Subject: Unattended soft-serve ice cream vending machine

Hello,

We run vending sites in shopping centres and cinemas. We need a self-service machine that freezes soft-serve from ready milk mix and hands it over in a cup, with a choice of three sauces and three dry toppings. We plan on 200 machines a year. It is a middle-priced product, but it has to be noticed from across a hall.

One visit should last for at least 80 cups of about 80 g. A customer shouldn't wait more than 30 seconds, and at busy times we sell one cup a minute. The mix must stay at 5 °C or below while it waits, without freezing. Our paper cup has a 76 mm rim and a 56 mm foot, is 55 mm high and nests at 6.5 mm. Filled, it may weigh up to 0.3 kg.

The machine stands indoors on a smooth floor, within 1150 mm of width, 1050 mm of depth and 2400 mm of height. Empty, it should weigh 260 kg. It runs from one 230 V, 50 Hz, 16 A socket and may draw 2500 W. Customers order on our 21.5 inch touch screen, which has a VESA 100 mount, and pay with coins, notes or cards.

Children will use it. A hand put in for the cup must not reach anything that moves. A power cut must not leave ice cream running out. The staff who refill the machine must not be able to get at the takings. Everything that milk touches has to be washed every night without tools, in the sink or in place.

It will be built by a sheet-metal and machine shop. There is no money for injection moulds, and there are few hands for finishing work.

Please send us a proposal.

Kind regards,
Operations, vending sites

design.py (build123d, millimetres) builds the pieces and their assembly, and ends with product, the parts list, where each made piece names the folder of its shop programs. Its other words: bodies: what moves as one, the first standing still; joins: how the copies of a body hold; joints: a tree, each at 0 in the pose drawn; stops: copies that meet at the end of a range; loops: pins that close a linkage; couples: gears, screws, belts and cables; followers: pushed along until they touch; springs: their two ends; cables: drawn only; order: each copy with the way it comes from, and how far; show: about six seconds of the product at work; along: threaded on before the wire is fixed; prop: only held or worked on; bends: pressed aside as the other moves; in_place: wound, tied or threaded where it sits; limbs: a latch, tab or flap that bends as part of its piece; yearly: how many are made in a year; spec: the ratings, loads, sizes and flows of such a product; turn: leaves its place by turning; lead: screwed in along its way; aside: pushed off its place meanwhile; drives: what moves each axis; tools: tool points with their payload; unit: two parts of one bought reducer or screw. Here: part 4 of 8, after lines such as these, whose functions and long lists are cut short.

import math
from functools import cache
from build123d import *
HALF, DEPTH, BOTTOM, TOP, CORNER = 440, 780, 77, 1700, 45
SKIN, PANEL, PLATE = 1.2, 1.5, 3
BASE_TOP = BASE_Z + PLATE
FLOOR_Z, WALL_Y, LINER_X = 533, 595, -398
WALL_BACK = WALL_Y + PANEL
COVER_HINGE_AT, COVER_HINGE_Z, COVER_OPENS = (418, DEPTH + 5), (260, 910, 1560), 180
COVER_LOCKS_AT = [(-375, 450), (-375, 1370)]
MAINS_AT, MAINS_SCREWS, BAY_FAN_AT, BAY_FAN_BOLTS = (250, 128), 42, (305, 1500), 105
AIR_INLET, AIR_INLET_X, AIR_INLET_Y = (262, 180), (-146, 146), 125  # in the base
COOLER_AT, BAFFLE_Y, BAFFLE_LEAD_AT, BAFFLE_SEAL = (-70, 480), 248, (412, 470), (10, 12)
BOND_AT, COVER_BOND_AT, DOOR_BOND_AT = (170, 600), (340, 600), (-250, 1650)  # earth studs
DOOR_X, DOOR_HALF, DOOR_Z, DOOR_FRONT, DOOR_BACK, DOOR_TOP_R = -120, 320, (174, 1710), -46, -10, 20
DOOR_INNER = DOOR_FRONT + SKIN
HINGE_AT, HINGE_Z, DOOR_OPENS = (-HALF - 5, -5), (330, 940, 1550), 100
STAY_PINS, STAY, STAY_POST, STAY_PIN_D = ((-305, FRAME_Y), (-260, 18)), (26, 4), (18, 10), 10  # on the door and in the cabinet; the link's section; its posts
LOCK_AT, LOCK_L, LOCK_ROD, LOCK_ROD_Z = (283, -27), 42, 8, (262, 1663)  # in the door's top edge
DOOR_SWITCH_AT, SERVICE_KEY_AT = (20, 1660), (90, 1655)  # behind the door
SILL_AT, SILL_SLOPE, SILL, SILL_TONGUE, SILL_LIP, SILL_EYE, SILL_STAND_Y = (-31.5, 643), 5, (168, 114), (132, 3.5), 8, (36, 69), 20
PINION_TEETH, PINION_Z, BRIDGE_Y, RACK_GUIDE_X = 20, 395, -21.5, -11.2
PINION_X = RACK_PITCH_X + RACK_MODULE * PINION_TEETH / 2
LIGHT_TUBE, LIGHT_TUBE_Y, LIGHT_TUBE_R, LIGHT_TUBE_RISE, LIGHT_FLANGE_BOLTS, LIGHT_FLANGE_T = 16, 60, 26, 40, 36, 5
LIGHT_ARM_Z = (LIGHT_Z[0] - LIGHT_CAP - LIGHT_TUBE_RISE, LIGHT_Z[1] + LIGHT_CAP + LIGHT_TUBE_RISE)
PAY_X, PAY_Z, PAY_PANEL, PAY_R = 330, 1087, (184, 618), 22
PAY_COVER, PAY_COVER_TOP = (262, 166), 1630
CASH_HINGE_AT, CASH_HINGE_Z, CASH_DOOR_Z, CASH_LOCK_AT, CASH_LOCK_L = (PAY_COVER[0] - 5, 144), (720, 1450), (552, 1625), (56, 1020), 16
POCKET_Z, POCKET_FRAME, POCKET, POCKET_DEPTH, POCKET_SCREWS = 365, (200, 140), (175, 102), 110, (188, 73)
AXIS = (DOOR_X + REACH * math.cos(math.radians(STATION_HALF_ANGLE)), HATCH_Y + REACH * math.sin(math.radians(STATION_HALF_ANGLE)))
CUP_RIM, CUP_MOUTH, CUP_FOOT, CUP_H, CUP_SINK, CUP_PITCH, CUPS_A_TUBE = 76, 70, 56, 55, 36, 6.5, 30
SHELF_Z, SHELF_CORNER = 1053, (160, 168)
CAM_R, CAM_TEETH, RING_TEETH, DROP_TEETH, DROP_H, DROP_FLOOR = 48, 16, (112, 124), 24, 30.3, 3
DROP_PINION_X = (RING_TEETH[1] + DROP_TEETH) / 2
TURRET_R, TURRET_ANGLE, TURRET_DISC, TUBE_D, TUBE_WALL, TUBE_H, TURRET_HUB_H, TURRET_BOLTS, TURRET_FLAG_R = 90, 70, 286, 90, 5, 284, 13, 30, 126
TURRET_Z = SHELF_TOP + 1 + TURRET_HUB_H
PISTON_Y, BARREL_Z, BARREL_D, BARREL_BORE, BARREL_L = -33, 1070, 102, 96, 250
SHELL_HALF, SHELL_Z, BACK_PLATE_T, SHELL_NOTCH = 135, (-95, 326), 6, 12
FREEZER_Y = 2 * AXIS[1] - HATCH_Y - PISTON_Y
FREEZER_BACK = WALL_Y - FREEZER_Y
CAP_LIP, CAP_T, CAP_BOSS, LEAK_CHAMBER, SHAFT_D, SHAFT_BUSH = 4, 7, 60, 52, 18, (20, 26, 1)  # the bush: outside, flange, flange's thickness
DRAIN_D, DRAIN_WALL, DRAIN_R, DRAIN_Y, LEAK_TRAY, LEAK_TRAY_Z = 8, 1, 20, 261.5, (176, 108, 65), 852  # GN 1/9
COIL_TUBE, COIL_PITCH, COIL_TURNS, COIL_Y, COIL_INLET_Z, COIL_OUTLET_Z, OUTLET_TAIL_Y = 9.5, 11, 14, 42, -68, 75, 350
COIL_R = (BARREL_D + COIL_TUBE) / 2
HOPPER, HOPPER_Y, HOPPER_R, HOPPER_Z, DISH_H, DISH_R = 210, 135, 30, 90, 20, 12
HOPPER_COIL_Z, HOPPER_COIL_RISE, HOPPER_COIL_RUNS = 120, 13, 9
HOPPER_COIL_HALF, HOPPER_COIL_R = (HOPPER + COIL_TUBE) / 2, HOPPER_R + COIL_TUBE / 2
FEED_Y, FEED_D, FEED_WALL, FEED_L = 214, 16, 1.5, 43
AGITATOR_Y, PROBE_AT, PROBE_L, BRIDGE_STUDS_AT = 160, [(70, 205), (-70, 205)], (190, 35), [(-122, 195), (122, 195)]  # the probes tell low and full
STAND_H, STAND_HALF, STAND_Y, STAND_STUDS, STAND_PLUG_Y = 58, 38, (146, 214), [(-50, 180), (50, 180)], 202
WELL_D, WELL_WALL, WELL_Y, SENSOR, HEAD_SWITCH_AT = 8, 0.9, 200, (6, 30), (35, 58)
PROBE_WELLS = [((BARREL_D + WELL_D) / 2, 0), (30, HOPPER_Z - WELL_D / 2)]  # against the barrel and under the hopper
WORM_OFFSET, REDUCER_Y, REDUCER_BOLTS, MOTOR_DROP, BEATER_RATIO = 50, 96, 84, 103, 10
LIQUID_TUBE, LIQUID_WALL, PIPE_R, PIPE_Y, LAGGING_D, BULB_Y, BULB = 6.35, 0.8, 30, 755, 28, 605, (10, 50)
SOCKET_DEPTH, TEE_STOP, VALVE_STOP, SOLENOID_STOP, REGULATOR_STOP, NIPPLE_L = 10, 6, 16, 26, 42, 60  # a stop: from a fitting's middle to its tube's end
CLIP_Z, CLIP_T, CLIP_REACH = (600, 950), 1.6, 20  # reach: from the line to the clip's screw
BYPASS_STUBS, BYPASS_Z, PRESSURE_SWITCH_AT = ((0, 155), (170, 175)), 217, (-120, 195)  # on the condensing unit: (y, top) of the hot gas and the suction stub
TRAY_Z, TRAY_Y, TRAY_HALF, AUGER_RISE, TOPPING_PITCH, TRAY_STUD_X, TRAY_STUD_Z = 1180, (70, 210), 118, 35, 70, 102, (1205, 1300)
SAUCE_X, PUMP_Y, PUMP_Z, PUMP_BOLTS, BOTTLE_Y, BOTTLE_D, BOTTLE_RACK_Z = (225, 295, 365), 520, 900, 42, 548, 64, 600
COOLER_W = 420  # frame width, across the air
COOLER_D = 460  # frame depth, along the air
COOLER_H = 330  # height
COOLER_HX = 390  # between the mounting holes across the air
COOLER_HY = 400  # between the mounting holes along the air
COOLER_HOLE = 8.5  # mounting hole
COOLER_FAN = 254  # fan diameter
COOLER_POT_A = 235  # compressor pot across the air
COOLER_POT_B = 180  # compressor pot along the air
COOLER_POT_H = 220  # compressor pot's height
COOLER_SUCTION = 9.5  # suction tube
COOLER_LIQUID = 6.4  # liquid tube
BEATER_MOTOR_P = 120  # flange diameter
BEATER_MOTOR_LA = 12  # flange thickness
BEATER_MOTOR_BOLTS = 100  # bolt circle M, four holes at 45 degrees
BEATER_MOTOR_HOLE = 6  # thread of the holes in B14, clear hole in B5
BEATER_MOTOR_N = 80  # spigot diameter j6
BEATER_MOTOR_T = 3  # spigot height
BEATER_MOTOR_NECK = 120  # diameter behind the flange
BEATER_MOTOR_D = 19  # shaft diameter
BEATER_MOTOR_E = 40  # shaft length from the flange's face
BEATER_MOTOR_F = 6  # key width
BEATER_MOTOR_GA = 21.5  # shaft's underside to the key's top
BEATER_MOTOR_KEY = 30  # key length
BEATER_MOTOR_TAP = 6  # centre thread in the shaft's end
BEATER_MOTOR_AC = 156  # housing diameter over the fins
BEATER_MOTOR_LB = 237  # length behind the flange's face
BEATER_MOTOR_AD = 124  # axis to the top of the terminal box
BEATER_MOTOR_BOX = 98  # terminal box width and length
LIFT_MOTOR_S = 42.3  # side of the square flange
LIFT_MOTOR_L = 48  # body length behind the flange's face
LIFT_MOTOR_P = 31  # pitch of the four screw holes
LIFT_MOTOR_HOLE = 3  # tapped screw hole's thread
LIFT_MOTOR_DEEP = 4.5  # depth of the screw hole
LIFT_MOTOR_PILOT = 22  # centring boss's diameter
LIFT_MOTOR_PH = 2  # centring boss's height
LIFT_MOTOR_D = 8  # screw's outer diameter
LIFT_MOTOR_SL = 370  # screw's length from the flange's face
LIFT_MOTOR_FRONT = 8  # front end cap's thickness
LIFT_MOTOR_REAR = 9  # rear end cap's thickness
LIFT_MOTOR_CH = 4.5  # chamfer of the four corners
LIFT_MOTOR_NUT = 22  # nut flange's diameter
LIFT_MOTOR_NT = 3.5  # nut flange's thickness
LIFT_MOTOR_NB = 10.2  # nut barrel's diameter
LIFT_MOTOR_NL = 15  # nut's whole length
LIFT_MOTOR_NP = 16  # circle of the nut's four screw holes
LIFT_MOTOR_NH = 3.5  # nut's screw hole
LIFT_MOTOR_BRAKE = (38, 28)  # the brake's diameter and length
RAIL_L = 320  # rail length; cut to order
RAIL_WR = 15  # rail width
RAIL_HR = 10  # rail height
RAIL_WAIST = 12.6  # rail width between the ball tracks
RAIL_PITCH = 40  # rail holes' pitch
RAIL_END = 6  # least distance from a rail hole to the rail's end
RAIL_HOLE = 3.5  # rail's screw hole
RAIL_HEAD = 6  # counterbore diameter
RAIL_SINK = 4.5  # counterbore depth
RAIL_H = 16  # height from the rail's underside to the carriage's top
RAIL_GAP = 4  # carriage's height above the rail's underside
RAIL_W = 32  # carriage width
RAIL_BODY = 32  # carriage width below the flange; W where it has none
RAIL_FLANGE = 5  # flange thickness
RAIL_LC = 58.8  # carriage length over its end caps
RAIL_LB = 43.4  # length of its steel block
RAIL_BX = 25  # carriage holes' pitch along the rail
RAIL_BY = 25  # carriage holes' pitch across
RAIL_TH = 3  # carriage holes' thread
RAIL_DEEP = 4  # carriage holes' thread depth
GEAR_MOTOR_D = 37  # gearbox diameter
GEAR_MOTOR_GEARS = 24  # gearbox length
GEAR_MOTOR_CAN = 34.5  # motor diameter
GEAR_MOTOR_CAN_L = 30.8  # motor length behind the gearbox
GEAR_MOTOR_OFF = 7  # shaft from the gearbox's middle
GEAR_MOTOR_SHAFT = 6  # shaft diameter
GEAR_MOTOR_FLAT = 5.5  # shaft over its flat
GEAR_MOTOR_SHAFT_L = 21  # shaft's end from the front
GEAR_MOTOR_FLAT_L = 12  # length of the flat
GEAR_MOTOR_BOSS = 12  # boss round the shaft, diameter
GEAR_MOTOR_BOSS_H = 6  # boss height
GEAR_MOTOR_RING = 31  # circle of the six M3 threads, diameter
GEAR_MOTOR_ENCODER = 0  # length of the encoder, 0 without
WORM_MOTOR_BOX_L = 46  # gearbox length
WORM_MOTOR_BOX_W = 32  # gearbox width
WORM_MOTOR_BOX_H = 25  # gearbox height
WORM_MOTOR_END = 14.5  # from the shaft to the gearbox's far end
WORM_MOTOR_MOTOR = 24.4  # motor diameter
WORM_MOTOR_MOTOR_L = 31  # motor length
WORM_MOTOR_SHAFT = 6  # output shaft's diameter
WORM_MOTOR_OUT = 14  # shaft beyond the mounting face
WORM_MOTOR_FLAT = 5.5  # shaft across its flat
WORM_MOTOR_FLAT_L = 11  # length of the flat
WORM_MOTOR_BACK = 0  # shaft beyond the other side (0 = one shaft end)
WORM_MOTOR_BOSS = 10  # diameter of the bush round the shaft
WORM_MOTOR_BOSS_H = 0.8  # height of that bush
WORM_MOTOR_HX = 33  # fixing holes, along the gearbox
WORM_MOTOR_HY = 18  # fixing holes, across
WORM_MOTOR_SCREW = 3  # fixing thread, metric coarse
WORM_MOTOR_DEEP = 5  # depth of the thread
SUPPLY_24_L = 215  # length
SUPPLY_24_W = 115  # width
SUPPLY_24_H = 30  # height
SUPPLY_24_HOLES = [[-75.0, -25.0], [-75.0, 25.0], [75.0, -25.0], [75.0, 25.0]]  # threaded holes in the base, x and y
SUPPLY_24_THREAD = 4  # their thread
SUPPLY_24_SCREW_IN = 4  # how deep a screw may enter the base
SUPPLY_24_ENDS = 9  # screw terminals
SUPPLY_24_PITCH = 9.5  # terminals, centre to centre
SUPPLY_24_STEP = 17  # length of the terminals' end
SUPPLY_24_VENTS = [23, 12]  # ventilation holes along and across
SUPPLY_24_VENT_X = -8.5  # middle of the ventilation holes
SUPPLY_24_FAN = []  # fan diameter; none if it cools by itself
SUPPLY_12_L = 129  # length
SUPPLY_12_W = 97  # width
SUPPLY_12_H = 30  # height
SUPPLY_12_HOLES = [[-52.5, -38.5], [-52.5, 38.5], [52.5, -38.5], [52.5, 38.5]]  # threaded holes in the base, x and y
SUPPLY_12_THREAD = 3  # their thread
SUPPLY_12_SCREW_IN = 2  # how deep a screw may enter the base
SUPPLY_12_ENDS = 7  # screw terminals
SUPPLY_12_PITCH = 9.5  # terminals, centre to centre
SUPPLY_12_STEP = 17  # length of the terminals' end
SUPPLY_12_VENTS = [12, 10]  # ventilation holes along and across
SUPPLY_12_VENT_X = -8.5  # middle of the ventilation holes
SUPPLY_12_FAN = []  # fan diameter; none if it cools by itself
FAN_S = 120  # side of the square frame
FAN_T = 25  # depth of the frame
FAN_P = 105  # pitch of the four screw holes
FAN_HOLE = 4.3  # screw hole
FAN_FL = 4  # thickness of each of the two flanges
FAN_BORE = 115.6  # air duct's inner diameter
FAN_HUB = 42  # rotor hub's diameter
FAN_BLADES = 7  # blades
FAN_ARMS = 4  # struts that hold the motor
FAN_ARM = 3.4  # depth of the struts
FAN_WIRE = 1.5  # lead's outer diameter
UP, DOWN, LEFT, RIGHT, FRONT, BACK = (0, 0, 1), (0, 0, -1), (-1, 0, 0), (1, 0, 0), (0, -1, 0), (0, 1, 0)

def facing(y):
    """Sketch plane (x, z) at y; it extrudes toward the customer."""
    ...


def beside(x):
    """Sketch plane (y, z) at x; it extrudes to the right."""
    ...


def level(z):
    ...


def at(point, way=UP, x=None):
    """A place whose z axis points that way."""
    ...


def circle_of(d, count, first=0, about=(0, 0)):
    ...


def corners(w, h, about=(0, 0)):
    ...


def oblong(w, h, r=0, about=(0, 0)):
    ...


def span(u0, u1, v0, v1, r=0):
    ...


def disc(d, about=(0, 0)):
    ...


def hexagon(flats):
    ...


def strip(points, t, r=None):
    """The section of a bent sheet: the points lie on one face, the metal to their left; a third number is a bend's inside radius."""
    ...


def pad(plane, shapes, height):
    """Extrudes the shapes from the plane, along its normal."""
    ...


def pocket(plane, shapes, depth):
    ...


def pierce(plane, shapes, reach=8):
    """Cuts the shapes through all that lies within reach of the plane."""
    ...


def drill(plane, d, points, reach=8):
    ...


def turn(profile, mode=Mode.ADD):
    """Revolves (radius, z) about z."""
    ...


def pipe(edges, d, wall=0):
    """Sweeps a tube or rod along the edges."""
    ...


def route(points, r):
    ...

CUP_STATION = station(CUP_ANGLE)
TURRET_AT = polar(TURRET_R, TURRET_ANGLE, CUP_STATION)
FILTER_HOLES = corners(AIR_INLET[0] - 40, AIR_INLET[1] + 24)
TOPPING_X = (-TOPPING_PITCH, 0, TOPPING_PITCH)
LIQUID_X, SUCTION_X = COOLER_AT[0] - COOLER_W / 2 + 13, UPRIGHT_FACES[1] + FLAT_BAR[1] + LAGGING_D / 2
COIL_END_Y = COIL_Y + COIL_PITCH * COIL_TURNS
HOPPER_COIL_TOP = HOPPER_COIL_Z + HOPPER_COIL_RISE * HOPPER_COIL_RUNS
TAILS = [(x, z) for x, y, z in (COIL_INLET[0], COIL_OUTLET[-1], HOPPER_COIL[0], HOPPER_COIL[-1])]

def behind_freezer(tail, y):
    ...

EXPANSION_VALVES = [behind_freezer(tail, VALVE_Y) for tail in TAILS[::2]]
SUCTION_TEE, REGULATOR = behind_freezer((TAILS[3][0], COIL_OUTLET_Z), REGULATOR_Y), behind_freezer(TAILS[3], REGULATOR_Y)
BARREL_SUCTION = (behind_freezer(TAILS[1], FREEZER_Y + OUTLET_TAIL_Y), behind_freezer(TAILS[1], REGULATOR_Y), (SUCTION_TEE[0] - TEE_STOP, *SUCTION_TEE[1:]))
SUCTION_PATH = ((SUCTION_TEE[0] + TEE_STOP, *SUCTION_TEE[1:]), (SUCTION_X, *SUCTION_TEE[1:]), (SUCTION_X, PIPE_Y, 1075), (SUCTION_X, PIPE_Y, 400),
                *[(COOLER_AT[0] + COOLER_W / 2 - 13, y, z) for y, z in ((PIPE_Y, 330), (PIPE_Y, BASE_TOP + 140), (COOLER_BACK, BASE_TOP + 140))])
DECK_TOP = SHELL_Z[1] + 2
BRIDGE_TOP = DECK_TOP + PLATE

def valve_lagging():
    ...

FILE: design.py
@cache
def make_lagging():
    """Covers all that is cold, from the freezer's back to the condensing unit, and both expansion valves."""
    taped = [at(p, BACK, DOWN) * valve_lagging() for p in EXPANSION_VALVES]
    with BuildPart() as lagging:
        (x, y, z), last, bore = REGULATOR, SUCTION_PATH[-1], COIL_TUBE + 0.1
        pipe(route([behind_freezer(TAILS[1], WALL_Y), BARREL_SUCTION[1], *SUCTION_PATH[1:-1], (last[0], last[1] + SOCKET_DEPTH, last[2])], PIPE_R), LAGGING_D, (LAGGING_D - bore) / 2)
        pad(facing(y), disc(LAGGING_D, (x, z)), y - WALL_Y)
        pad(level(SUCTION_TEE[2] + 5), disc(LAGGING_D - 2, (x, y)), z - SUCTION_TEE[2] - 5)
        pad(level(z - 24), disc(42, (x, y)), 54)
        for u, v, w in [behind_freezer(tail, BULB_Y) for tail in TAILS[1::2]]:
            pad(facing(v - 5), disc(42, (u, w)), -BULB[1] - 10)
            pocket(facing(WALL_Y), disc(bore, (u, w)), WALL_Y - FREEZER_Y - OUTLET_TAIL_Y)
            pocket(facing(v), span(u - 6, u + 6, w - 5.6, w + 15.6, 4), -BULB[1])
            pocket(level(w), disc(3.2, (u, v + BULB[1] - 5)), 25)
            pocket(facing(FREEZER_Y + OUTLET_TAIL_Y - SOCKET_DEPTH), disc(bore + 2, (u, w)), -2 * SOCKET_DEPTH)
        pocket(facing(y), disc(bore + 2, (x, z)), REGULATOR_STOP)
        pocket(level(z - 15), disc(24.1, (x, y)), 50)
        pocket(level(SUCTION_TEE[2]), disc(bore + 2, (x, y)), z - SUCTION_TEE[2])
        pierce(beside(x), disc(bore + 2.4, SUCTION_TEE[1:]), TEE_STOP + SOCKET_DEPTH)
        add(taped)
    return lagging.part


@cache
def make_pipe_clip(d):
    """A half saddle that holds a line along z on a bracket at its -x side; its foot reaches toward -y."""
    with BuildPart() as clip:
        r = d / 2
        with BuildSketch():
            Circle(r + CLIP_T)
            add(span(-d, 0, -d, d) + disc(d), mode=Mode.SUBTRACT)
            add(span(-r, 0, -r - CLIP_T, -r) + span(-r, CLIP_T - r, -CLIP_REACH - 6, -r))
        extrude(amount=6, both=True)
        drill(beside(-r), 4.3, [(-CLIP_REACH, 0)], CLIP_T)
    return clip.part


@cache
def make_foam():
    with BuildPart() as foam:
        end, lane, jacket = FREEZER_BACK - BACK_PLATE_T, (-COIL_R - 5.5, -COIL_R + 5.5), 2 * HOPPER_COIL_HALF + 10.5
        pad(facing(end), span(2 - SHELL_HALF, SHELL_HALF - 2, SHELL_Z[0] + 2, SHELL_Z[1] - 12, 3), end - PLATE)
        pocket(facing(0), disc(2 * COIL_R + 10.5), -BARREL_L - CAP_T - 0.2)
        pierce(facing(0), [disc(CAP_BOSS + 0.5), disc(WELL_D + 0.5, HEAD_SWITCH_AT), span(*lane, COIL_INLET_Z - 5.5, 0)], end)
        pocket(facing(end), [disc(7, p) for p in corners(REDUCER_BOLTS, REDUCER_BOLTS)], 3)  # plugs keep it out of the threads
        pocket(facing(COIL_END_Y - 6), span(*lane, 0, COIL_OUTLET_Z + 5.5), -end)
        pocket(facing(WELL_Y - 0.2), [disc(WELL_D + 0.5, p) for p in PROBE_WELLS], -end)
        pocket(facing(HOPPER_Y), [disc(COIL_TUBE + 0.5, p) for p in TAILS[2:]], -end)
        pocket(level(0), disc(FEED_D + 1, (0, FEED_Y)), HOPPER_Z)
        pocket(level(0), oblong(DRAIN_D + 1, 2 * DRAIN_D + 1, 0, (0, DRAIN_Y + DRAIN_D / 2)), SHELL_Z[0])
        pocket(level(HOPPER_Z), oblong(HOPPER + 0.5, HOPPER + 0.5, HOPPER_R, (0, HOPPER_Y)), SHELL_Z[1])
        pocket(level(HOPPER_COIL_Z - 5.5), oblong(jacket, jacket, HOPPER_COIL_R + 4, (0, HOPPER_Y)), HOPPER_COIL_TOP - HOPPER_COIL_Z + 11)
    return foam.part


@cache
def make_pump_housing():
    with BuildPart() as pump:
        pad(level(0), oblong(54, 54, 6), 24)
        pad(level(0), disc(32), -62)
        pad(facing(-26), [disc(8, (x, 12)) for x in (-11, 11)], 14)
        pocket(level(4), disc(38), 20)
        pocket(level(-8), disc(6.1), 12)
        drill(level(0), 4.4, [(s * PUMP_BOLTS / 2, s * PUMP_BOLTS / 2) for s in (-1, 1)], 24)
    return pump.part


@cache
def make_pump_rotor():
    with BuildPart() as rotor:
        pad(level(-8), disc(6), 30)
        pad(level(4.1), disc(30), 3)
        pad(level(7), [disc(11, p) for p in circle_of(22, 3)], 15)
    return rotor.part


@cache
def make_bottle():
    with BuildPart() as bottle:
        r = BOTTLE_D / 2
        turn([(0, 0), (r, 0, 5), (r, 180, 12), (19, 198), (19, 218), (6.2, 218), (6.2, 216), (17.8, 216), (17.8, 197.5), (r - 1.2, 179.5, 11), (r - 1.2, 1.2, 4), (0, 1.2)])
    return bottle.part


@cache
def make_sauce_nozzle():
    with BuildPart() as nozzle:
        turn([(2.5, -14), (3.2, -14), (4, -8), (4, 0), (4, 12), (4.5, 12), (3.7, 16), (2.5, 16)])
        pad(level(0), hexagon(12) - disc(6), 4)
    return nozzle.part


@cache
def make_pan(w, d, h):
    with BuildPart() as pan:
        pad(level(0), oblong(w, d, 14), 2)
        pad(level(0), oblong(w - 24, d - 24, 20), 2 - h)
        pocket(level(2), oblong(w - 28, d - 28, 18), 2 - h)
    return pan.part


@cache
def make_air_filter():
    with BuildPart() as mat:
        w, h = AIR_INLET
        pad(level(0), oblong(w + 24, h + 44, 6), 2)
        drill(level(0), 3.4, FILTER_HOLES)
    return mat.part


@cache
def make_cups(count):
    with BuildPart() as cups:
        foot, mouth, rim, tops = CUP_FOOT / 2, CUP_MOUTH / 2, CUP_RIM / 2, [CUP_H + CUP_PITCH * k for k in range(count)]
        beads = [p for z in tops for p in ((mouth, z - 2.6), (rim, z - 2.6), (rim, z), (mouth, z))]
        beads[0] = (foot + (mouth - foot) * (CUP_H - 2.6) / CUP_H, CUP_H - 2.6)
        turn([(0, 0), (foot, 0), *beads[:-1], (mouth - 0.5, tops[-1]), (foot - 0.4, tops[-1] - CUP_H + 1), (0, tops[-1] - CUP_H + 1)])
    return cups.part


@cache
def make_din_rail():
    with BuildPart() as rail:
        pad(beside(-82), strip([(-17.5, 6.5), (-13.5, 6.5), (-13.5, 0), (13.5, 0), (13.5, 6.5), (17.5, 6.5)], 1, 0.5), 164)
        drill(level(0), 4.5, [(-72, 0), (72, 0)])
    return rail.part


@cache
def make_rail_device(width, height, depth):
    """Clips on an EN 60715 35 mm rail."""
    with BuildPart() as device:
        pad(level(4), oblong(width, height), 0.65 * depth)
        pad(level(4), oblong(width, min(45, height)), depth)
        pocket(level(6.5), oblong(width, 35), 1)
        pocket(level(0), oblong(width, 33.8), 6.5)
    return device.part


@cache
def make_mains_filter():
    with BuildPart() as unit:
        pad(level(0), oblong(110, 20, 6), 1.5)
        pad(level(0), oblong(76, 52, 4), 32)
        drill(level(0), 4.5, [(-48, 0), (48, 0)])
    return unit.part


@cache
def make_inverter():
    with BuildPart() as inverter:
        pad(level(0), oblong(84, 180, 4), 3)
        pad(level(0), oblong(84, 150, 3), 120)
        pad(level(120), oblong(56, 60, 3, (0, 30)), 6)
        pierce(facing(0), [oblong(4, 36, 0, (10 * k, 24)) for k in range(-3, 4)], 75)
        drill(level(0), 4.5, corners(70, 166))
    return inverter.part


def cooler_helper(points, d):
    with BuildPart() as pipe:
        with BuildLine() as path:
            FilletPolyline(*points, radius=12)
        with BuildSketch(Plane(path.line @ 0, z_dir=path.line % 0)):
            Circle(d / 2)
        sweep(path=path.line)
    return pipe.part


@cache
def make_cooler_frame():
    low = (Align.CENTER, Align.MIN, Align.MIN)
    front, mid = -COOLER_D / 2, COOLER_H / 2 + 10  # the air inlet; the fan's height
    with BuildPart() as frame:
        with Locations((0, front, 18)):  # a folded tray on two feet
            Box(COOLER_W - 60, COOLER_D, 2, align=low)
        with Locations((COOLER_W / 2 - 31, front, 0), (31 - COOLER_W / 2, front, 0)):
            Box(2, COOLER_D, 20, align=low)
        with Locations((COOLER_W / 2 - 16, front, 0), (16 - COOLER_W / 2, front, 0)):
            Box(32, COOLER_D, 2, align=low)
        with GridLocations(COOLER_HX, COOLER_HY, 2, 2):
            Cylinder(COOLER_HOLE / 2, 10, mode=Mode.SUBTRACT)
        with Locations((0, front + 8, 20)):  # the condenser's fins
            Box(COOLER_W - 80, 60, COOLER_H - 20, align=low)
        with Locations((0, front + 8, mid)):
            with GridLocations(6, 1, int((COOLER_W - 90) / 6), 1):
                Box(3, 8, COOLER_H - 30, mode=Mode.SUBTRACT)
        with Locations(*[Location((s * (COOLER_W / 2 - 40), front + y, z), (90, 0, 0)) for s in (-1, 1) for y in (24, 52) for z in range(55, int(COOLER_H) - 20, 50)]):
            Torus(12.5, 4.7)  # the tube's return bends
        with Locations((0, front + 68, 20)):  # the fan's shroud
            Box(COOLER_W - 80, 20, COOLER_H - 20, align=low)
        with Locations((0, front + 68, 21.5)):
            Box(COOLER_W - 83, 18.5, COOLER_H - 23, align=low, mode=Mode.SUBTRACT)
        with Locations(Location((0, front + 100.5, mid), (90, 0, 0))):
            Cylinder(COOLER_FAN / 2 + 5.5, 28)
            Cylinder(COOLER_FAN / 2 + 4, 32, mode=Mode.SUBTRACT)
        with Locations(Location((0, front + 116, mid), (0, 45, 0)), Location((0, front + 116, mid), (0, -45, 0))):  # the motor's bracket
            Box(COOLER_FAN + 10, 3, 14)
        with Locations(Location((0, front + 137, mid), (90, 0, 0))):  # the fan's motor and shaft
            Cylinder(38, 45)
        with Locations(Location((0, front + 102, mid), (90, 0, 0))):
            Cylinder(3, 30)
    return frame.part


@cache
def make_cooler_fan():
    with BuildPart() as fan:
        with PolarLocations(0, 5):
            with Locations(Location((COOLER_FAN / 4 + 8, 0, 0), (32, 0, 0))):
                Box(COOLER_FAN / 2 - 16, COOLER_FAN * 0.2, 1.5)
        Cylinder(COOLER_FAN / 2, 40, mode=Mode.INTERSECT)
        Cylinder(24, 22)
        Cylinder(3.1, 60, mode=Mode.SUBTRACT)
    return Part() + Location((0, 100 - COOLER_D / 2, COOLER_H / 2 + 10), (90, 0, 0)) * fan.part


@cache
def make_cooler_compressor():
    with BuildPart() as compressor:
        y = 172 - COOLER_D / 2 + COOLER_POT_B / 2
        with BuildSketch(Plane((0, y, 36))):
            Ellipse(COOLER_POT_A / 2, COOLER_POT_B / 2)
        extrude(amount=COOLER_POT_H)
        fillet(compressor.edges().group_by(Axis.Z)[0] + compressor.edges().group_by(Axis.Z)[-1], 0.18 * COOLER_POT_B)
        with BuildSketch(Plane((0, y, 36 + 0.4 * COOLER_POT_H))):  # the weld between the two shells
            Ellipse(COOLER_POT_A / 2 + 3, COOLER_POT_B / 2 + 3)
        extrude(amount=5)
        with Locations((0, y, 34.5)):  # the foot plate on four rubber feet
            Box(COOLER_POT_A - 10, COOLER_POT_B - 10, 3)
        with Locations((0, y, 29)):
            with GridLocations(COOLER_POT_A - 32, COOLER_POT_B - 32, 2, 2):
                Cylinder(10, 18)
        with Locations((0, y + COOLER_POT_B / 2 + 6, 36 + 0.62 * COOLER_POT_H)):  # the terminal box
            Box(62, 40, 56)
        fillet(compressor.faces().sort_by(Axis.Y)[-1].edges(), 4)
    return compressor.part


@cache
def make_cooler_pipes():
    side, pot, back = COOLER_W / 2 - 13, 172 - COOLER_D / 2 + COOLER_POT_B / 2, COOLER_D / 2
    with BuildPart() as pipes:
        add(cooler_helper([(-COOLER_POT_A / 2, pot, 136), (-side, pot, 136), (-side, 38 - COOLER_D / 2, 136), (40 - COOLER_W / 2, 38 - COOLER_D / 2, 136)], COOLER_LIQUID))  # hot gas to the condenser
        add(cooler_helper([(40 - COOLER_W / 2, 38 - COOLER_D / 2, 80), (-side, 38 - COOLER_D / 2, 80), (-side, back, 80)], COOLER_LIQUID))  # liquid out, through the drier
        with Locations(Location((-side, pot - 20, 80), (90, 0, 0))):
            Cylinder(10, 90)
        add(cooler_helper([(COOLER_POT_A / 2, pot, 140), (side, pot, 140), (side, back, 140)], COOLER_SUCTION))  # suction in
        for x, z, (y, top) in zip((-side, side), (136, 140), BYPASS_STUBS):  # service stubs
            pad(level(z), disc(LIQUID_TUBE - 0.05, (x, y)), top - z)
    return pipes.part

@cache
def make_beater_motor_housing():
    front, back = -0.19 * BEATER_MOTOR_AC - BEATER_MOTOR_LA, -BEATER_MOTOR_LB + 0.4 * BEATER_MOTOR_AC  # the finned part
    with BuildPart() as housing:
        with BuildSketch(Plane.XY.offset(front)):
            Circle(BEATER_MOTOR_AC * 0.44)
            with PolarLocations(BEATER_MOTOR_AC * 0.45, 36):
                Rectangle(BEATER_MOTOR_AC * 0.1, BEATER_MOTOR_AC * 0.018)
            Circle(BEATER_MOTOR_AC / 2, mode=Mode.INTERSECT)
        extrude(amount=back - front)
        with Locations((0, 0, front)):
            Cylinder(BEATER_MOTOR_AC * 0.48, BEATER_MOTOR_AC * 0.12, align=(Align.CENTER, Align.CENTER, Align.MAX))  # front shield
            Cylinder(BEATER_MOTOR_NECK / 2, -front, align=(Align.CENTER, Align.CENTER, Align.MIN))
        with Locations((0, 0, -BEATER_MOTOR_LA / 2)):
            Cylinder(BEATER_MOTOR_P / 2, BEATER_MOTOR_LA)
        with Locations((0, 0, BEATER_MOTOR_T / 2)):
            Cylinder(BEATER_MOTOR_N / 2, BEATER_MOTOR_T)
        with PolarLocations(BEATER_MOTOR_BOLTS / 2, 4, 45):
            Cylinder(BEATER_MOTOR_HOLE / 2, 2 * BEATER_MOTOR_LA, mode=Mode.SUBTRACT)
        with Locations((0, BEATER_MOTOR_AD - 1, front - BEATER_MOTOR_BOX * 0.62)):
            Box(BEATER_MOTOR_BOX, BEATER_MOTOR_AD - BEATER_MOTOR_AC * 0.4, BEATER_MOTOR_BOX, align=(Align.CENTER, Align.MAX, Align.CENTER))  # terminal box
        with Locations((0, BEATER_MOTOR_AD - 4, front - BEATER_MOTOR_BOX * 0.62)):
            Box(BEATER_MOTOR_BOX + 4, 8, BEATER_MOTOR_BOX + 4)  # its lid
            with GridLocations(BEATER_MOTOR_BOX - 10, 0.1, 2, 1):
                with Locations((0, 4, BEATER_MOTOR_BOX / 2 - 5), (0, 4, 5 - BEATER_MOTOR_BOX / 2)):
                    Box(6, 2, 6, mode=Mode.SUBTRACT)  # screws, sunk
        with Locations(Location((BEATER_MOTOR_BOX / 2, (BEATER_MOTOR_AD + BEATER_MOTOR_AC / 2) / 2 - 4, front - BEATER_MOTOR_BOX * 0.62), (0, 90, 0))):
            Cylinder(BEATER_MOTOR_AD * 0.08, 6)  # cable entry, plugged
        Cylinder(BEATER_MOTOR_D / 2 + 0.1, 3 * BEATER_MOTOR_LB, mode=Mode.SUBTRACT)
    return housing.part


@cache
def make_beater_motor_cowl():
    with BuildPart() as cowl:
        with Locations((0, 0, -BEATER_MOTOR_LB)):
            Cylinder(BEATER_MOTOR_AC / 2, BEATER_MOTOR_AC * 0.4, align=(Align.CENTER, Align.CENTER, Align.MIN))
        fillet(cowl.edges().group_by(Axis.Z)[0], BEATER_MOTOR_AC * 0.05)
        with Locations((0, 0, 3 - BEATER_MOTOR_LB)):
            Cylinder(BEATER_MOTOR_AC * 0.47, BEATER_MOTOR_AC, align=(Align.CENTER, Align.CENTER, Align.MIN), mode=Mode.SUBTRACT)
        with BuildSketch(Plane.XY.offset(-BEATER_MOTOR_LB)):
            for k in (0.36, 0.3, 0.24, 0.18, 0.12):
                Circle(BEATER_MOTOR_AC * (k + 0.018))
                Circle(BEATER_MOTOR_AC * (k - 0.018), mode=Mode.SUBTRACT)
            with PolarLocations(0, 3):
                Rectangle(BEATER_MOTOR_AC, BEATER_MOTOR_AC * 0.04, mode=Mode.SUBTRACT)  # spokes
        extrude(amount=4, mode=Mode.SUBTRACT)  # air grille
    return cowl.part


@cache
def make_beater_motor_shaft():
    with BuildPart() as shaft:
        with Locations((0, 0, BEATER_MOTOR_E)):
            Cylinder(BEATER_MOTOR_D / 2, BEATER_MOTOR_E + BEATER_MOTOR_LB - 0.1 * BEATER_MOTOR_AC, align=(Align.CENTER, Align.CENTER, Align.MAX))
        chamfer(shaft.edges().group_by(Axis.Z)[-1], BEATER_MOTOR_D * 0.05)
        with Locations((0, BEATER_MOTOR_GA - BEATER_MOTOR_D / 2, BEATER_MOTOR_E / 2)):
            Box(BEATER_MOTOR_F, BEATER_MOTOR_D / 2, BEATER_MOTOR_KEY, align=(Align.CENTER, Align.MAX, Align.CENTER))  # key
        with Locations((0, 0, BEATER_MOTOR_E)):
            Cylinder(BEATER_MOTOR_TAP / 2, 4 * BEATER_MOTOR_TAP, mode=Mode.SUBTRACT)
        with Locations((0, 0, -BEATER_MOTOR_LB + 0.2 * BEATER_MOTOR_AC)):
            Cylinder(BEATER_MOTOR_AC * 0.1, BEATER_MOTOR_AC * 0.16)  # fan
            with PolarLocations(BEATER_MOTOR_AC * 0.22, 7):
                Box(BEATER_MOTOR_AC * 0.28, 3, BEATER_MOTOR_AC * 0.16)
    return shaft.part


@cache
def make_lift_motor_caps():
    with BuildPart() as caps:
        with Locations((0, 0, -LIFT_MOTOR_FRONT / 2)):
            Box(LIFT_MOTOR_S, LIFT_MOTOR_S, LIFT_MOTOR_FRONT)
        with Locations((0, 0, LIFT_MOTOR_REAR / 2 - LIFT_MOTOR_L)):
            Box(LIFT_MOTOR_S, LIFT_MOTOR_S, LIFT_MOTOR_REAR)
        chamfer(caps.edges().filter_by(Axis.Z), LIFT_MOTOR_CH)
        with Locations((0, 0, LIFT_MOTOR_PH / 2)):
            Cylinder(LIFT_MOTOR_PILOT / 2, LIFT_MOTOR_PH)
        with Locations((0, 0, LIFT_MOTOR_PH)):
            Hole(LIFT_MOTOR_D / 2 + 0.1, LIFT_MOTOR_PH + LIFT_MOTOR_FRONT - 1)
        with Locations(*[(x, y, 0) for x in (-LIFT_MOTOR_P / 2, LIFT_MOTOR_P / 2) for y in (-LIFT_MOTOR_P / 2, LIFT_MOTOR_P / 2)]):
            Hole(LIFT_MOTOR_HOLE / 2, LIFT_MOTOR_DEEP)
        with Locations(*[(x, y, -LIFT_MOTOR_L + 0.6) for x in (-LIFT_MOTOR_P / 2, LIFT_MOTOR_P / 2) for y in (-LIFT_MOTOR_P / 2, LIFT_MOTOR_P / 2)]):
            Cylinder((LIFT_MOTOR_S - LIFT_MOTOR_P) / 4, 1.2, mode=Mode.SUBTRACT)  # the case screws' heads lie in these
        with Locations((0, -LIFT_MOTOR_S / 2, LIFT_MOTOR_REAR * 0.6 - LIFT_MOTOR_L)):
            Box(16, 12, 5, mode=Mode.SUBTRACT)  # socket for the leads' plug
        with Locations(*[Location((2 * k - 5, -LIFT_MOTOR_S / 2 + 3.5, LIFT_MOTOR_REAR * 0.6 - LIFT_MOTOR_L), (90, 0, 0)) for k in range(6)]):
            Cylinder(0.3, 5.5)  # its six pins
    return caps.part


@cache
def make_lift_motor_stator():
    with BuildPart() as stator:
        with Locations((0, 0, (LIFT_MOTOR_REAR - LIFT_MOTOR_L - LIFT_MOTOR_FRONT) / 2)):
            Box(LIFT_MOTOR_S, LIFT_MOTOR_S, LIFT_MOTOR_L - LIFT_MOTOR_FRONT - LIFT_MOTOR_REAR)
        chamfer(stator.edges().filter_by(Axis.Z), LIFT_MOTOR_CH)
    return stator.part


@cache
def make_lift_motor_brake():
    with BuildPart() as brake:
        pad(level(-LIFT_MOTOR_L), disc(LIFT_MOTOR_BRAKE[0]), -LIFT_MOTOR_BRAKE[1])
    return brake.part


@cache
def make_lift_motor_screw():
    low = 1.2 - LIFT_MOTOR_FRONT
    with BuildPart() as screw:
        with Locations((0, 0, (LIFT_MOTOR_SL + low) / 2)):
            Cylinder(LIFT_MOTOR_D / 2, LIFT_MOTOR_SL - low)
        chamfer(screw.edges().group_by(Axis.Z)[-1], 0.8)
    return screw.part


@cache
def make_lift_motor_nut():
    mid = (LIFT_MOTOR_SL + LIFT_MOTOR_PH) / 2
    with BuildPart() as nut:
        with Locations((0, 0, mid)):
            Cylinder(LIFT_MOTOR_NB / 2, LIFT_MOTOR_NL)
        with Locations((0, 0, mid + LIFT_MOTOR_NL / 2 - 1.5 - LIFT_MOTOR_NT / 2)):
            Cylinder(LIFT_MOTOR_NUT / 2, LIFT_MOTOR_NT)
            with PolarLocations(LIFT_MOTOR_NP / 2, 4):
                Cylinder(LIFT_MOTOR_NH / 2, LIFT_MOTOR_NT, mode=Mode.SUBTRACT)
        with Locations((0, 0, mid)):
            Cylinder(LIFT_MOTOR_D / 2 + 0.05, LIFT_MOTOR_NL, mode=Mode.SUBTRACT)
    return nut.part


def rail_helper(length, play):  # the rail's section, grown by the play, drawn along x
    w, n, h = RAIL_WR / 2 + play, RAIL_WAIST / 2 + play, RAIL_HR
    with BuildPart() as bar:
        with BuildSketch(Plane.YZ):
            with BuildLine():
                Polyline((0, -play), (w, -play), (w, h * 0.45), (n, h * 0.58), (n, h * 0.68), (w, h * 0.8), (w, h * 0.95 + play), (w - h * 0.05, h + play), (0, h + play), close=True)
            make_face()
            mirror(about=Plane.YZ)
        extrude(amount=length / 2, both=True)
    return bar.part


@cache
def make_rail_rail():
    count = int((RAIL_L - 2 * RAIL_END) // RAIL_PITCH) + 1
    with BuildPart() as rail:
        add(rail_helper(RAIL_L, 0))
        with Locations((0, 0, RAIL_HR)):
            with GridLocations(RAIL_PITCH, 1, count, 1):
                CounterBoreHole(RAIL_HOLE / 2, RAIL_HEAD / 2, RAIL_SINK)
    return rail.part


@cache
def make_rail_carriage():
    with BuildPart() as carriage:
        with Locations((0, 0, RAIL_H)):
            Box(RAIL_LB, RAIL_BODY, RAIL_H - RAIL_GAP, align=(Align.CENTER, Align.CENTER, Align.MAX))
            Box(RAIL_LB, RAIL_W, RAIL_FLANGE, align=(Align.CENTER, Align.CENTER, Align.MAX))
        chamfer(carriage.edges().filter_by(Axis.X).group_by(Axis.Z)[-1], RAIL_H * 0.02)
        with Locations((0, 0, RAIL_GAP)):  # the plastic end caps, a little smaller than the block
            Box(RAIL_LC, RAIL_BODY * 0.97, (RAIL_H - RAIL_GAP) * 0.95, align=(Align.CENTER, Align.CENTER, Align.MIN))
        with Locations((RAIL_LC / 2 - RAIL_H * 0.04, 0, RAIL_GAP), (RAIL_H * 0.04 - RAIL_LC / 2, 0, RAIL_GAP)):  # the line between cap and end seal
            Box(0.3, RAIL_W, RAIL_H, align=(Align.CENTER, Align.CENTER, Align.MIN), mode=Mode.SUBTRACT)
            Box(0.3, RAIL_BODY * 0.94, (RAIL_H - RAIL_GAP) * 0.92, align=(Align.CENTER, Align.CENTER, Align.MIN))
        add(rail_helper(RAIL_LC, 0.15), mode=Mode.SUBTRACT)
        with Locations((0, 0, RAIL_H - RAIL_DEEP / 2)):
            with GridLocations(RAIL_BX, RAIL_BY, 2, 2):
                Cylinder(RAIL_TH / 2, RAIL_DEEP, mode=Mode.SUBTRACT)
    return carriage.part


@cache
def make_gear_motor_motor():
    end = -GEAR_MOTOR_GEARS - GEAR_MOTOR_CAN_L
    top = Align.CENTER, Align.CENTER, Align.MAX
    with BuildPart() as motor:
        with Locations((0, -GEAR_MOTOR_OFF, 0)):
            Cylinder(GEAR_MOTOR_D / 2, 3, align=top)  # front plate
            Cylinder(GEAR_MOTOR_D / 2 - 0.3, GEAR_MOTOR_GEARS, align=top)
            with Locations((0, 0, 1 - GEAR_MOTOR_GEARS)):
                Cylinder(GEAR_MOTOR_D / 2, 1, align=top)
            with Locations((0, 0, -GEAR_MOTOR_GEARS)):
                Cylinder(GEAR_MOTOR_CAN / 2, GEAR_MOTOR_CAN_L, align=top)
            with PolarLocations(GEAR_MOTOR_RING / 2, 6, 30):
                Cylinder(1.5, 6, mode=Mode.SUBTRACT)
        fillet(motor.edges().filter_by(GeomType.CIRCLE).group_by(Axis.Z)[0], 2)
        Cylinder(GEAR_MOTOR_BOSS / 2, GEAR_MOTOR_BOSS_H, align=(Align.CENTER, Align.CENTER, Align.MIN))
        Cylinder(GEAR_MOTOR_SHAFT / 2 + 0.03, 2 * GEAR_MOTOR_BOSS_H, mode=Mode.SUBTRACT)
        with Locations((0, -GEAR_MOTOR_OFF, end)):
            Cylinder(5, 2.5, align=top)  # rear bearing
        with Locations((-11, -GEAR_MOTOR_OFF, end), (11, -GEAR_MOTOR_OFF, end)):
            Box(0.5, 3, 6, align=top)  # terminals
        if GEAR_MOTOR_ENCODER:
            with Locations((0, -GEAR_MOTOR_OFF, end - 2.5)):
                Cylinder(GEAR_MOTOR_CAN / 2 - 1, 1.6, align=top)  # its board, on the rear bearing and terminals
                Cylinder(7, GEAR_MOTOR_ENCODER - 2.5, align=top)  # magnet on the motor's rear shaft
                with Locations((0, -11, 0)):
                    Box(15, 6, 7, align=top)  # plug for six wires
    return motor.part


@cache
def make_gear_motor_shaft():
    with BuildPart() as shaft:
        with Locations((0, 0, -GEAR_MOTOR_BOSS_H + 0.1)):
            Cylinder(GEAR_MOTOR_SHAFT / 2, GEAR_MOTOR_SHAFT_L + GEAR_MOTOR_BOSS_H - 0.1, align=(Align.CENTER, Align.CENTER, Align.MIN))
        chamfer(shaft.edges().group_by(Axis.Z)[-1], 0.5)
        with Locations((0, GEAR_MOTOR_FLAT - GEAR_MOTOR_SHAFT / 2, GEAR_MOTOR_SHAFT_L - GEAR_MOTOR_FLAT_L)):
            Box(GEAR_MOTOR_SHAFT, GEAR_MOTOR_SHAFT, GEAR_MOTOR_FLAT_L, align=(Align.CENTER, Align.MIN, Align.MIN), mode=Mode.SUBTRACT)
    return shaft.part


@cache
def make_worm_motor_gearbox():
    mid = WORM_MOTOR_END - WORM_MOTOR_BOX_L / 2
    with BuildPart() as gearbox:
        with Locations((mid, 0, -WORM_MOTOR_BOX_H / 2)):
            Box(WORM_MOTOR_BOX_L, WORM_MOTOR_BOX_W, WORM_MOTOR_BOX_H)
        fillet(gearbox.edges().filter_by(Axis.Z), 3)
        with BuildSketch(Plane.XY.offset(-2)):
            with Locations((mid, 0)):
                RectangleRounded(WORM_MOTOR_BOX_L, WORM_MOTOR_BOX_W, 3)
                RectangleRounded(WORM_MOTOR_BOX_L - 0.8, WORM_MOTOR_BOX_W - 0.8, 2.6, mode=Mode.SUBTRACT)
        extrude(amount=-0.4, mode=Mode.SUBTRACT)  # the joint under the cover plate
        with Locations((0, 0, WORM_MOTOR_BOSS_H / 2)):
            Cylinder(WORM_MOTOR_BOSS / 2, WORM_MOTOR_BOSS_H)
        with Locations((0, 0, -WORM_MOTOR_BOX_H / 2)):
            Cylinder(WORM_MOTOR_SHAFT / 2 + 0.05, 2 * WORM_MOTOR_BOX_H, mode=Mode.SUBTRACT)
        with Locations(*[(mid + x * WORM_MOTOR_HX / 2, y * WORM_MOTOR_HY / 2, -WORM_MOTOR_DEEP / 2) for x in (-1, 1) for y in (-1, 1)]):
            Cylinder(WORM_MOTOR_SCREW / 2, WORM_MOTOR_DEEP, mode=Mode.SUBTRACT)
    return gearbox.part


@cache
def make_worm_motor_motor():
    back = WORM_MOTOR_END - WORM_MOTOR_BOX_L - WORM_MOTOR_MOTOR_L
    with BuildPart() as motor:
        with Locations(Location((back + WORM_MOTOR_MOTOR_L / 2, 0, -WORM_MOTOR_BOX_H / 2), (0, 90, 0))):
            Cylinder(WORM_MOTOR_MOTOR / 2, WORM_MOTOR_MOTOR_L)
        fillet(motor.faces().sort_by(Axis.X)[0].edges(), 1.5)
        with Locations(Location((back - 1.2, 0, -WORM_MOTOR_BOX_H / 2), (0, 90, 0))):
            Cylinder(WORM_MOTOR_MOTOR * 0.2, 2.4)  # the rear bearing
    return motor.part


@cache
def make_worm_motor_tags():
    back = WORM_MOTOR_END - WORM_MOTOR_BOX_L - WORM_MOTOR_MOTOR_L
    with BuildPart() as tags:
        with Locations((back - 4, WORM_MOTOR_MOTOR * 0.33, -WORM_MOTOR_BOX_H / 2), (back - 4, -WORM_MOTOR_MOTOR * 0.33, -WORM_MOTOR_BOX_H / 2)):
            Box(8, 0.5, 2.8)
            Cylinder(0.6, 3, rotation=(90, 0, 0), mode=Mode.SUBTRACT)
    return tags.part


@cache
def make_worm_motor_shaft():
    with BuildPart() as shaft:
        with Locations((0, 0, (WORM_MOTOR_OUT - WORM_MOTOR_BOX_H - WORM_MOTOR_BACK) / 2)):
            Cylinder(WORM_MOTOR_SHAFT / 2, WORM_MOTOR_OUT + WORM_MOTOR_BOX_H + WORM_MOTOR_BACK)
        chamfer(shaft.edges().filter_by(GeomType.CIRCLE), 0.4)
        with Locations((WORM_MOTOR_FLAT, 0, WORM_MOTOR_OUT - WORM_MOTOR_FLAT_L / 2)):
            Box(WORM_MOTOR_SHAFT, WORM_MOTOR_SHAFT, WORM_MOTOR_FLAT_L, mode=Mode.SUBTRACT)
        if WORM_MOTOR_BACK:
            with Locations((WORM_MOTOR_FLAT, 0, WORM_MOTOR_FLAT_L / 2 - WORM_MOTOR_BOX_H - WORM_MOTOR_BACK)):
                Box(WORM_MOTOR_SHAFT, WORM_MOTOR_SHAFT, WORM_MOTOR_FLAT_L, mode=Mode.SUBTRACT)
    return shaft.part


@cache
def make_supply_24_supply():
    edge = SUPPLY_24_L / 2 - SUPPLY_24_STEP  # the cover ends here, the terminals begin
    side = -SUPPLY_24_W / 2 + 3 + SUPPLY_24_ENDS * SUPPLY_24_PITCH / 2  # middle of the terminals
    low = Align.CENTER, Align.CENTER, Align.MIN
    with BuildPart() as supply:
        with Locations((-SUPPLY_24_STEP / 2, 0, 0)):
            Box(SUPPLY_24_L - SUPPLY_24_STEP, SUPPLY_24_W, SUPPLY_24_H, align=low)
        Box(SUPPLY_24_L, SUPPLY_24_W, 1.5, align=low)
        with Locations((edge + SUPPLY_24_STEP / 2 - 1, side, 0)):
            Box(SUPPLY_24_STEP - 2, SUPPLY_24_ENDS * SUPPLY_24_PITCH + 1.5, SUPPLY_24_H - 13, align=low)
        with Locations(*[(edge + SUPPLY_24_STEP / 2 - 1, side + (k - SUPPLY_24_ENDS / 2) * SUPPLY_24_PITCH, 0) for k in range(SUPPLY_24_ENDS + 1)]):
            Box(SUPPLY_24_STEP - 2, 1.5, SUPPLY_24_H - 5, align=low)
        with Locations(*[(edge + SUPPLY_24_STEP / 2, side + (k + 0.5 - SUPPLY_24_ENDS / 2) * SUPPLY_24_PITCH, SUPPLY_24_H - 13) for k in range(SUPPLY_24_ENDS)]):
            Cylinder(SUPPLY_24_PITCH * 0.35, 2.5, align=low)  # terminal screws
        with Locations(*[(edge + SUPPLY_24_STEP / 2, side + (k + 0.5 - SUPPLY_24_ENDS / 2) * SUPPLY_24_PITCH, SUPPLY_24_H - 10.5) for k in range(SUPPLY_24_ENDS)]):
            Box(SUPPLY_24_PITCH * 0.6, 1, 1.6, mode=Mode.SUBTRACT)
        with Locations(Location((edge, SUPPLY_24_W / 2 - 5, SUPPLY_24_H / 2), (0, 90, 0))):
            Cylinder(2.5, 4, align=low)  # trims the output voltage
        with Locations((SUPPLY_24_VENT_X, 0, SUPPLY_24_H)):
            with GridLocations(8, 8, *SUPPLY_24_VENTS):
                Cylinder(2.5, 2, mode=Mode.SUBTRACT)
        for fan in SUPPLY_24_FAN:
            with BuildSketch(Plane.XY.offset(SUPPLY_24_H)):
                with Locations((-SUPPLY_24_L / 2 + fan / 2 + 8, 0)):
                    for r in (1, 0.78, 0.56):
                        Circle(r * fan / 2)
                        Circle(r * fan / 2 - 4, mode=Mode.SUBTRACT)
                    Rectangle(fan, 3, mode=Mode.SUBTRACT)
                    Rectangle(3, fan, mode=Mode.SUBTRACT)
            extrude(amount=-1, mode=Mode.SUBTRACT)
        with Locations(*[(x, y, 0) for x, y in SUPPLY_24_HOLES]):
            Cylinder(SUPPLY_24_THREAD / 2, SUPPLY_24_SCREW_IN, align=low, mode=Mode.SUBTRACT)
    return supply.part


@cache
def make_supply_24_terminal_cover():
    edge = SUPPLY_24_L / 2 - SUPPLY_24_STEP
    with BuildPart() as cover:
        with Locations((edge + 0.3, -SUPPLY_24_W / 2 + 3 + SUPPLY_24_ENDS * SUPPLY_24_PITCH / 2, SUPPLY_24_H - 0.5)):
            Box(SUPPLY_24_STEP - 0.3, SUPPLY_24_ENDS * SUPPLY_24_PITCH + 1.5, 1.2, align=(Align.MIN, Align.CENTER, Align.MAX))
        with Locations((SUPPLY_24_L / 2, -SUPPLY_24_W / 2 + 3 + SUPPLY_24_ENDS * SUPPLY_24_PITCH / 2, SUPPLY_24_H - 0.5)):
            Box(1.2, SUPPLY_24_ENDS * SUPPLY_24_PITCH + 1.5, 7, align=(Align.MAX, Align.CENTER, Align.MAX))
    return cover.part


@cache
def make_supply_12_supply():
    edge = SUPPLY_12_L / 2 - SUPPLY_12_STEP  # the cover ends here, the terminals begin
    side = -SUPPLY_12_W / 2 + 3 + SUPPLY_12_ENDS * SUPPLY_12_PITCH / 2  # middle of the terminals
    low = Align.CENTER, Align.CENTER, Align.MIN
    with BuildPart() as supply:
        with Locations((-SUPPLY_12_STEP / 2, 0, 0)):
            Box(SUPPLY_12_L - SUPPLY_12_STEP, SUPPLY_12_W, SUPPLY_12_H, align=low)
        Box(SUPPLY_12_L, SUPPLY_12_W, 1.5, align=low)
        with Locations((edge + SUPPLY_12_STEP / 2 - 1, side, 0)):
            Box(SUPPLY_12_STEP - 2, SUPPLY_12_ENDS * SUPPLY_12_PITCH + 1.5, SUPPLY_12_H - 13, align=low)
        with Locations(*[(edge + SUPPLY_12_STEP / 2 - 1, side + (k - SUPPLY_12_ENDS / 2) * SUPPLY_12_PITCH, 0) for k in range(SUPPLY_12_ENDS + 1)]):
            Box(SUPPLY_12_STEP - 2, 1.5, SUPPLY_12_H - 5, align=low)
        with Locations(*[(edge + SUPPLY_12_STEP / 2, side + (k + 0.5 - SUPPLY_12_ENDS / 2) * SUPPLY_12_PITCH, SUPPLY_12_H - 13) for k in range(SUPPLY_12_ENDS)]):
            Cylinder(SUPPLY_12_PITCH * 0.35, 2.5, align=low)  # terminal screws
        with Locations(*[(edge + SUPPLY_12_STEP / 2, side + (k + 0.5 - SUPPLY_12_ENDS / 2) * SUPPLY_12_PITCH, SUPPLY_12_H - 10.5) for k in range(SUPPLY_12_ENDS)]):
            Box(SUPPLY_12_PITCH * 0.6, 1, 1.6, mode=Mode.SUBTRACT)
        with Locations(Location((edge, SUPPLY_12_W / 2 - 5, SUPPLY_12_H / 2), (0, 90, 0))):
            Cylinder(2.5, 4, align=low)  # trims the output voltage
        with Locations((SUPPLY_12_VENT_X, 0, SUPPLY_12_H)):
            with GridLocations(8, 8, *SUPPLY_12_VENTS):
                Cylinder(2.5, 2, mode=Mode.SUBTRACT)
        for fan in SUPPLY_12_FAN:
            with BuildSketch(Plane.XY.offset(SUPPLY_12_H)):
                with Locations((-SUPPLY_12_L / 2 + fan / 2 + 8, 0)):
                    for r in (1, 0.78, 0.56):
                        Circle(r * fan / 2)
                        Circle(r * fan / 2 - 4, mode=Mode.SUBTRACT)
                    Rectangle(fan, 3, mode=Mode.SUBTRACT)
                    Rectangle(3, fan, mode=Mode.SUBTRACT)
            extrude(amount=-1, mode=Mode.SUBTRACT)
        with Locations(*[(x, y, 0) for x, y in SUPPLY_12_HOLES]):
            Cylinder(SUPPLY_12_THREAD / 2, SUPPLY_12_SCREW_IN, align=low, mode=Mode.SUBTRACT)
    return supply.part


@cache
def make_supply_12_terminal_cover():
    edge = SUPPLY_12_L / 2 - SUPPLY_12_STEP
    with BuildPart() as cover:
        with Locations((edge + 0.3, -SUPPLY_12_W / 2 + 3 + SUPPLY_12_ENDS * SUPPLY_12_PITCH / 2, SUPPLY_12_H - 0.5)):
            Box(SUPPLY_12_STEP - 0.3, SUPPLY_12_ENDS * SUPPLY_12_PITCH + 1.5, 1.2, align=(Align.MIN, Align.CENTER, Align.MAX))
        with Locations((SUPPLY_12_L / 2, -SUPPLY_12_W / 2 + 3 + SUPPLY_12_ENDS * SUPPLY_12_PITCH / 2, SUPPLY_12_H - 0.5)):
            Box(1.2, SUPPLY_12_ENDS * SUPPLY_12_PITCH + 1.5, 7, align=(Align.MAX, Align.CENTER, Align.MAX))
    return cover.part


@cache
def make_fan_frame():
    with BuildPart() as frame:
        with BuildSketch(Plane.XY, Plane.XY.offset(FAN_T - FAN_FL)):
            RectangleRounded(FAN_S, FAN_S, (FAN_S - FAN_P) * 0.42)
        extrude(amount=FAN_FL)
        with Locations((0, 0, FAN_T / 2)):
            Cylinder(FAN_S / 2 - 0.2, FAN_T)
            Cylinder(FAN_BORE / 2, FAN_T, mode=Mode.SUBTRACT)
        with Locations((0, 0, FAN_ARM / 2)):
            Cylinder(FAN_HUB / 2, FAN_ARM)  # motor's base, with the circuit board inside
        reach = (FAN_BORE + 1 - FAN_HUB) / 2 + 1
        for k in range(FAN_ARMS):
            with Locations(Location((0, 0, 0), (0, 0, 360 / FAN_ARMS * k - 90)) * Location((FAN_HUB / 2 - 1 + reach / 2, 0, FAN_ARM / 2))):
                Box(reach, 2 * FAN_WIRE + 1.4, FAN_ARM)
        with Locations(*[(x, y, FAN_T / 2) for x in (-FAN_P / 2, FAN_P / 2) for y in (-FAN_P / 2, FAN_P / 2)]):
            Cylinder(FAN_HOLE / 2, FAN_T, mode=Mode.SUBTRACT)
        with Locations((0, -FAN_HUB / 2 + 1 - FAN_S / 2, FAN_WIRE / 2)):
            Box(2 * FAN_WIRE + 0.1, FAN_S, FAN_WIRE + 0.1, mode=Mode.SUBTRACT)  # the leads' channel, out through the flange
    return frame.part


@cache
def make_fan_rotor():
    low, high = FAN_ARM + 0.4, FAN_T - 0.5
    tall, tip = high - low - 0.8, FAN_BORE / 2 - 0.012 * FAN_S - 0.1
    with BuildPart() as blade:
        for r, lean in ((FAN_HUB / 2 - 0.6, 48), (tip + 2, 28)):
            c, s = math.cos(math.radians(lean)), math.sin(math.radians(lean))
            half = tall / s / 2 * 0.94
            with BuildSketch(Plane((r, 0, (low + high) / 2), (0, c, s), (1, 0, 0))):
                with BuildLine():
                    ThreePointArc((-half, 0), (0, half * 0.14 + 0.5 + FAN_S / 150), (half, 0))
                    ThreePointArc((half, 0), (0, half * 0.14), (-half, 0))
                make_face()
        loft()
        with Locations((0, 0, (low + high) / 2)):
            Cylinder(tip, high - low, mode=Mode.INTERSECT)
    with BuildPart() as rotor:
        with Locations((0, 0, (low + high) / 2)):
            Cylinder(FAN_HUB / 2, high - low)
        fillet(rotor.edges().group_by(Axis.Z)[-1], FAN_HUB * 0.04)
        for k in range(FAN_BLADES):
            add(blade.part.rotate(Axis.Z, 360 / FAN_BLADES * k))
    return rotor.part


@cache
def make_fan_leads():
    start, end = -FAN_HUB / 2 + 0.9, -FAN_S / 2 - 12  # the first 12 mm of about 300
    with BuildPart() as leads:
        with Locations(*[Location((x, (start + end) / 2, FAN_WIRE / 2), (90, 0, 0)) for x in (-FAN_WIRE / 2, FAN_WIRE / 2)]):
            Cylinder(FAN_WIRE / 2 - 0.02, start - end)
    return leads.part


# ---------------------------------------------------------------- where the groups stand

DOOR = Pos(DOOR_X, 0, 0)
HEADER = Pos(0, 0, TOP)
POCKET_PLACE = Pos(PAY_X, 0, POCKET_Z)
LIFT = Pos(*AXIS, 0)
DROPPER = Pos(*CUP_STATION, SHELF_Z)
TURRET = Pos(*TURRET_AT, TURRET_Z) * Rot(0, 0, TURRET_ANGLE)
FREEZER = Pos(DOOR_X, FREEZER_Y, BARREL_Z)
BARREL = FREEZER * at((0, 0, 0), BACK, RIGHT)
PISTON = FREEZER * Pos(0, PISTON_Y, 0)
REDUCER = FREEZER * Pos(0, FREEZER_BACK, 0)
BEATER_DRIVE = REDUCER * at((WORM_OFFSET, REDUCER_Y, -MOTOR_DROP), UP, FRONT)
HOPPER_TOP = FREEZER * Pos(0, 0, BRIDGE_TOP)
PADDLE = HOPPER_TOP * Pos(0, AGITATOR_Y, 0)
AGITATOR = PADDLE * at((0, 0, STAND_H), DOWN, RIGHT)
PLUGS = [FREEZER * Pos(*p, DECK_TOP) for p in PROBE_AT] + [HOPPER_TOP * Pos(0, STAND_PLUG_Y, STAND_H - 2)]
COOLER = Pos(*COOLER_AT, BASE_TOP)
STAY_WAY = (Vector(STAY_PINS[1]) - Vector(STAY_PINS[0])).normalized()
BOXES = [DOOR * Pos(x, TRAY_Y[1], TRAY_Z + AUGER_RISE) for x in TOPPING_X]
AUGERS = [box * at((0, 0, 0), FRONT, RIGHT) for box in BOXES]
PUMPS = [at((x, PUMP_Y, PUMP_Z), FRONT, RIGHT) for x in SAUCE_X]
SHUTTER_DRIVE = DOOR * at((PINION_X, BRIDGE_Y + 2.5, PINION_Z), FRONT, LEFT)
DROP_DRIVE = DROPPER * at((DROP_PINION_X, 0, -DROP_H - DROP_FLOOR), UP, LEFT)
TURRET_DRIVE = at((*TURRET_AT, SHELF_Z), UP, FRONT)
LIGHT_ARMS = [Pos(-HALF, LIGHT_TUBE_Y, z) * Rot(turned, 0, 0) for z, turned in zip(LIGHT_ARM_Z, (0, 180))]
BAY_FAN = at((BAY_FAN_AT[0], DEPTH, BAY_FAN_AT[1]), FRONT, RIGHT)
BULBS = [at(behind_freezer(tail, BULB_Y), BACK, UP) for tail in TAILS[1::2]]
CLIP_PLACES = [(LAGGING_D, Pos(SUCTION_X, PIPE_Y, z)) for z in CLIP_Z] + [(LIQUID_TUBE, Pos(LIQUID_X, PIPE_Y, CLIP_Z[0]) * Rot(0, 180, 0))]
CLIP_SCREWS = [place * at((-d / 2, -CLIP_REACH, 0), RIGHT, UP) for d, place in CLIP_PLACES]

LOCK = DOOR * Pos(*LOCK_AT, DOOR_Z[1])
CASH_LOCK = at((PAY_COVER[0], *CASH_LOCK_AT), LEFT, FRONT)
HINGES = [Pos(*HINGE_AT, z) for z in HINGE_Z]
CASH_HINGES = [Pos(*CASH_HINGE_AT, z) for z in CASH_HINGE_Z]
COVER_HINGES = [Pos(*COVER_HINGE_AT, z) * Rot(0, 0, -90) for z in COVER_HINGE_Z]
COVER_LOCKS = [at((x, DEPTH + SKIN, z), BACK, LEFT) for x, z in COVER_LOCKS_AT]
SERVICE_KEY = at((SERVICE_KEY_AT[0], 0, SERVICE_KEY_AT[1]), FRONT, RIGHT)
SILL_PLACE = DOOR * Pos(0, *SILL_AT) * Rot(-SILL_SLOPE, 0, 0)
HATCH_EYE = SILL_PLACE * at((SILL[0] / 2, *SILL_EYE), RIGHT, BACK)
BONDS = [at((BOND_AT[0], WALL_BACK, BOND_AT[1]), BACK), at((COVER_BOND_AT[0], DEPTH, COVER_BOND_AT[1]), FRONT), DOOR * at((DOOR_BOND_AT[0], DOOR_INNER, DOOR_BOND_AT[1]), BACK)]


def plaque(x, y, z, turned=0):
    """The place of a flat piece whose back lies at y and which faces the customer."""
    return at((x, y, z), FRONT, RIGHT) * Rot(0, 0, turned)
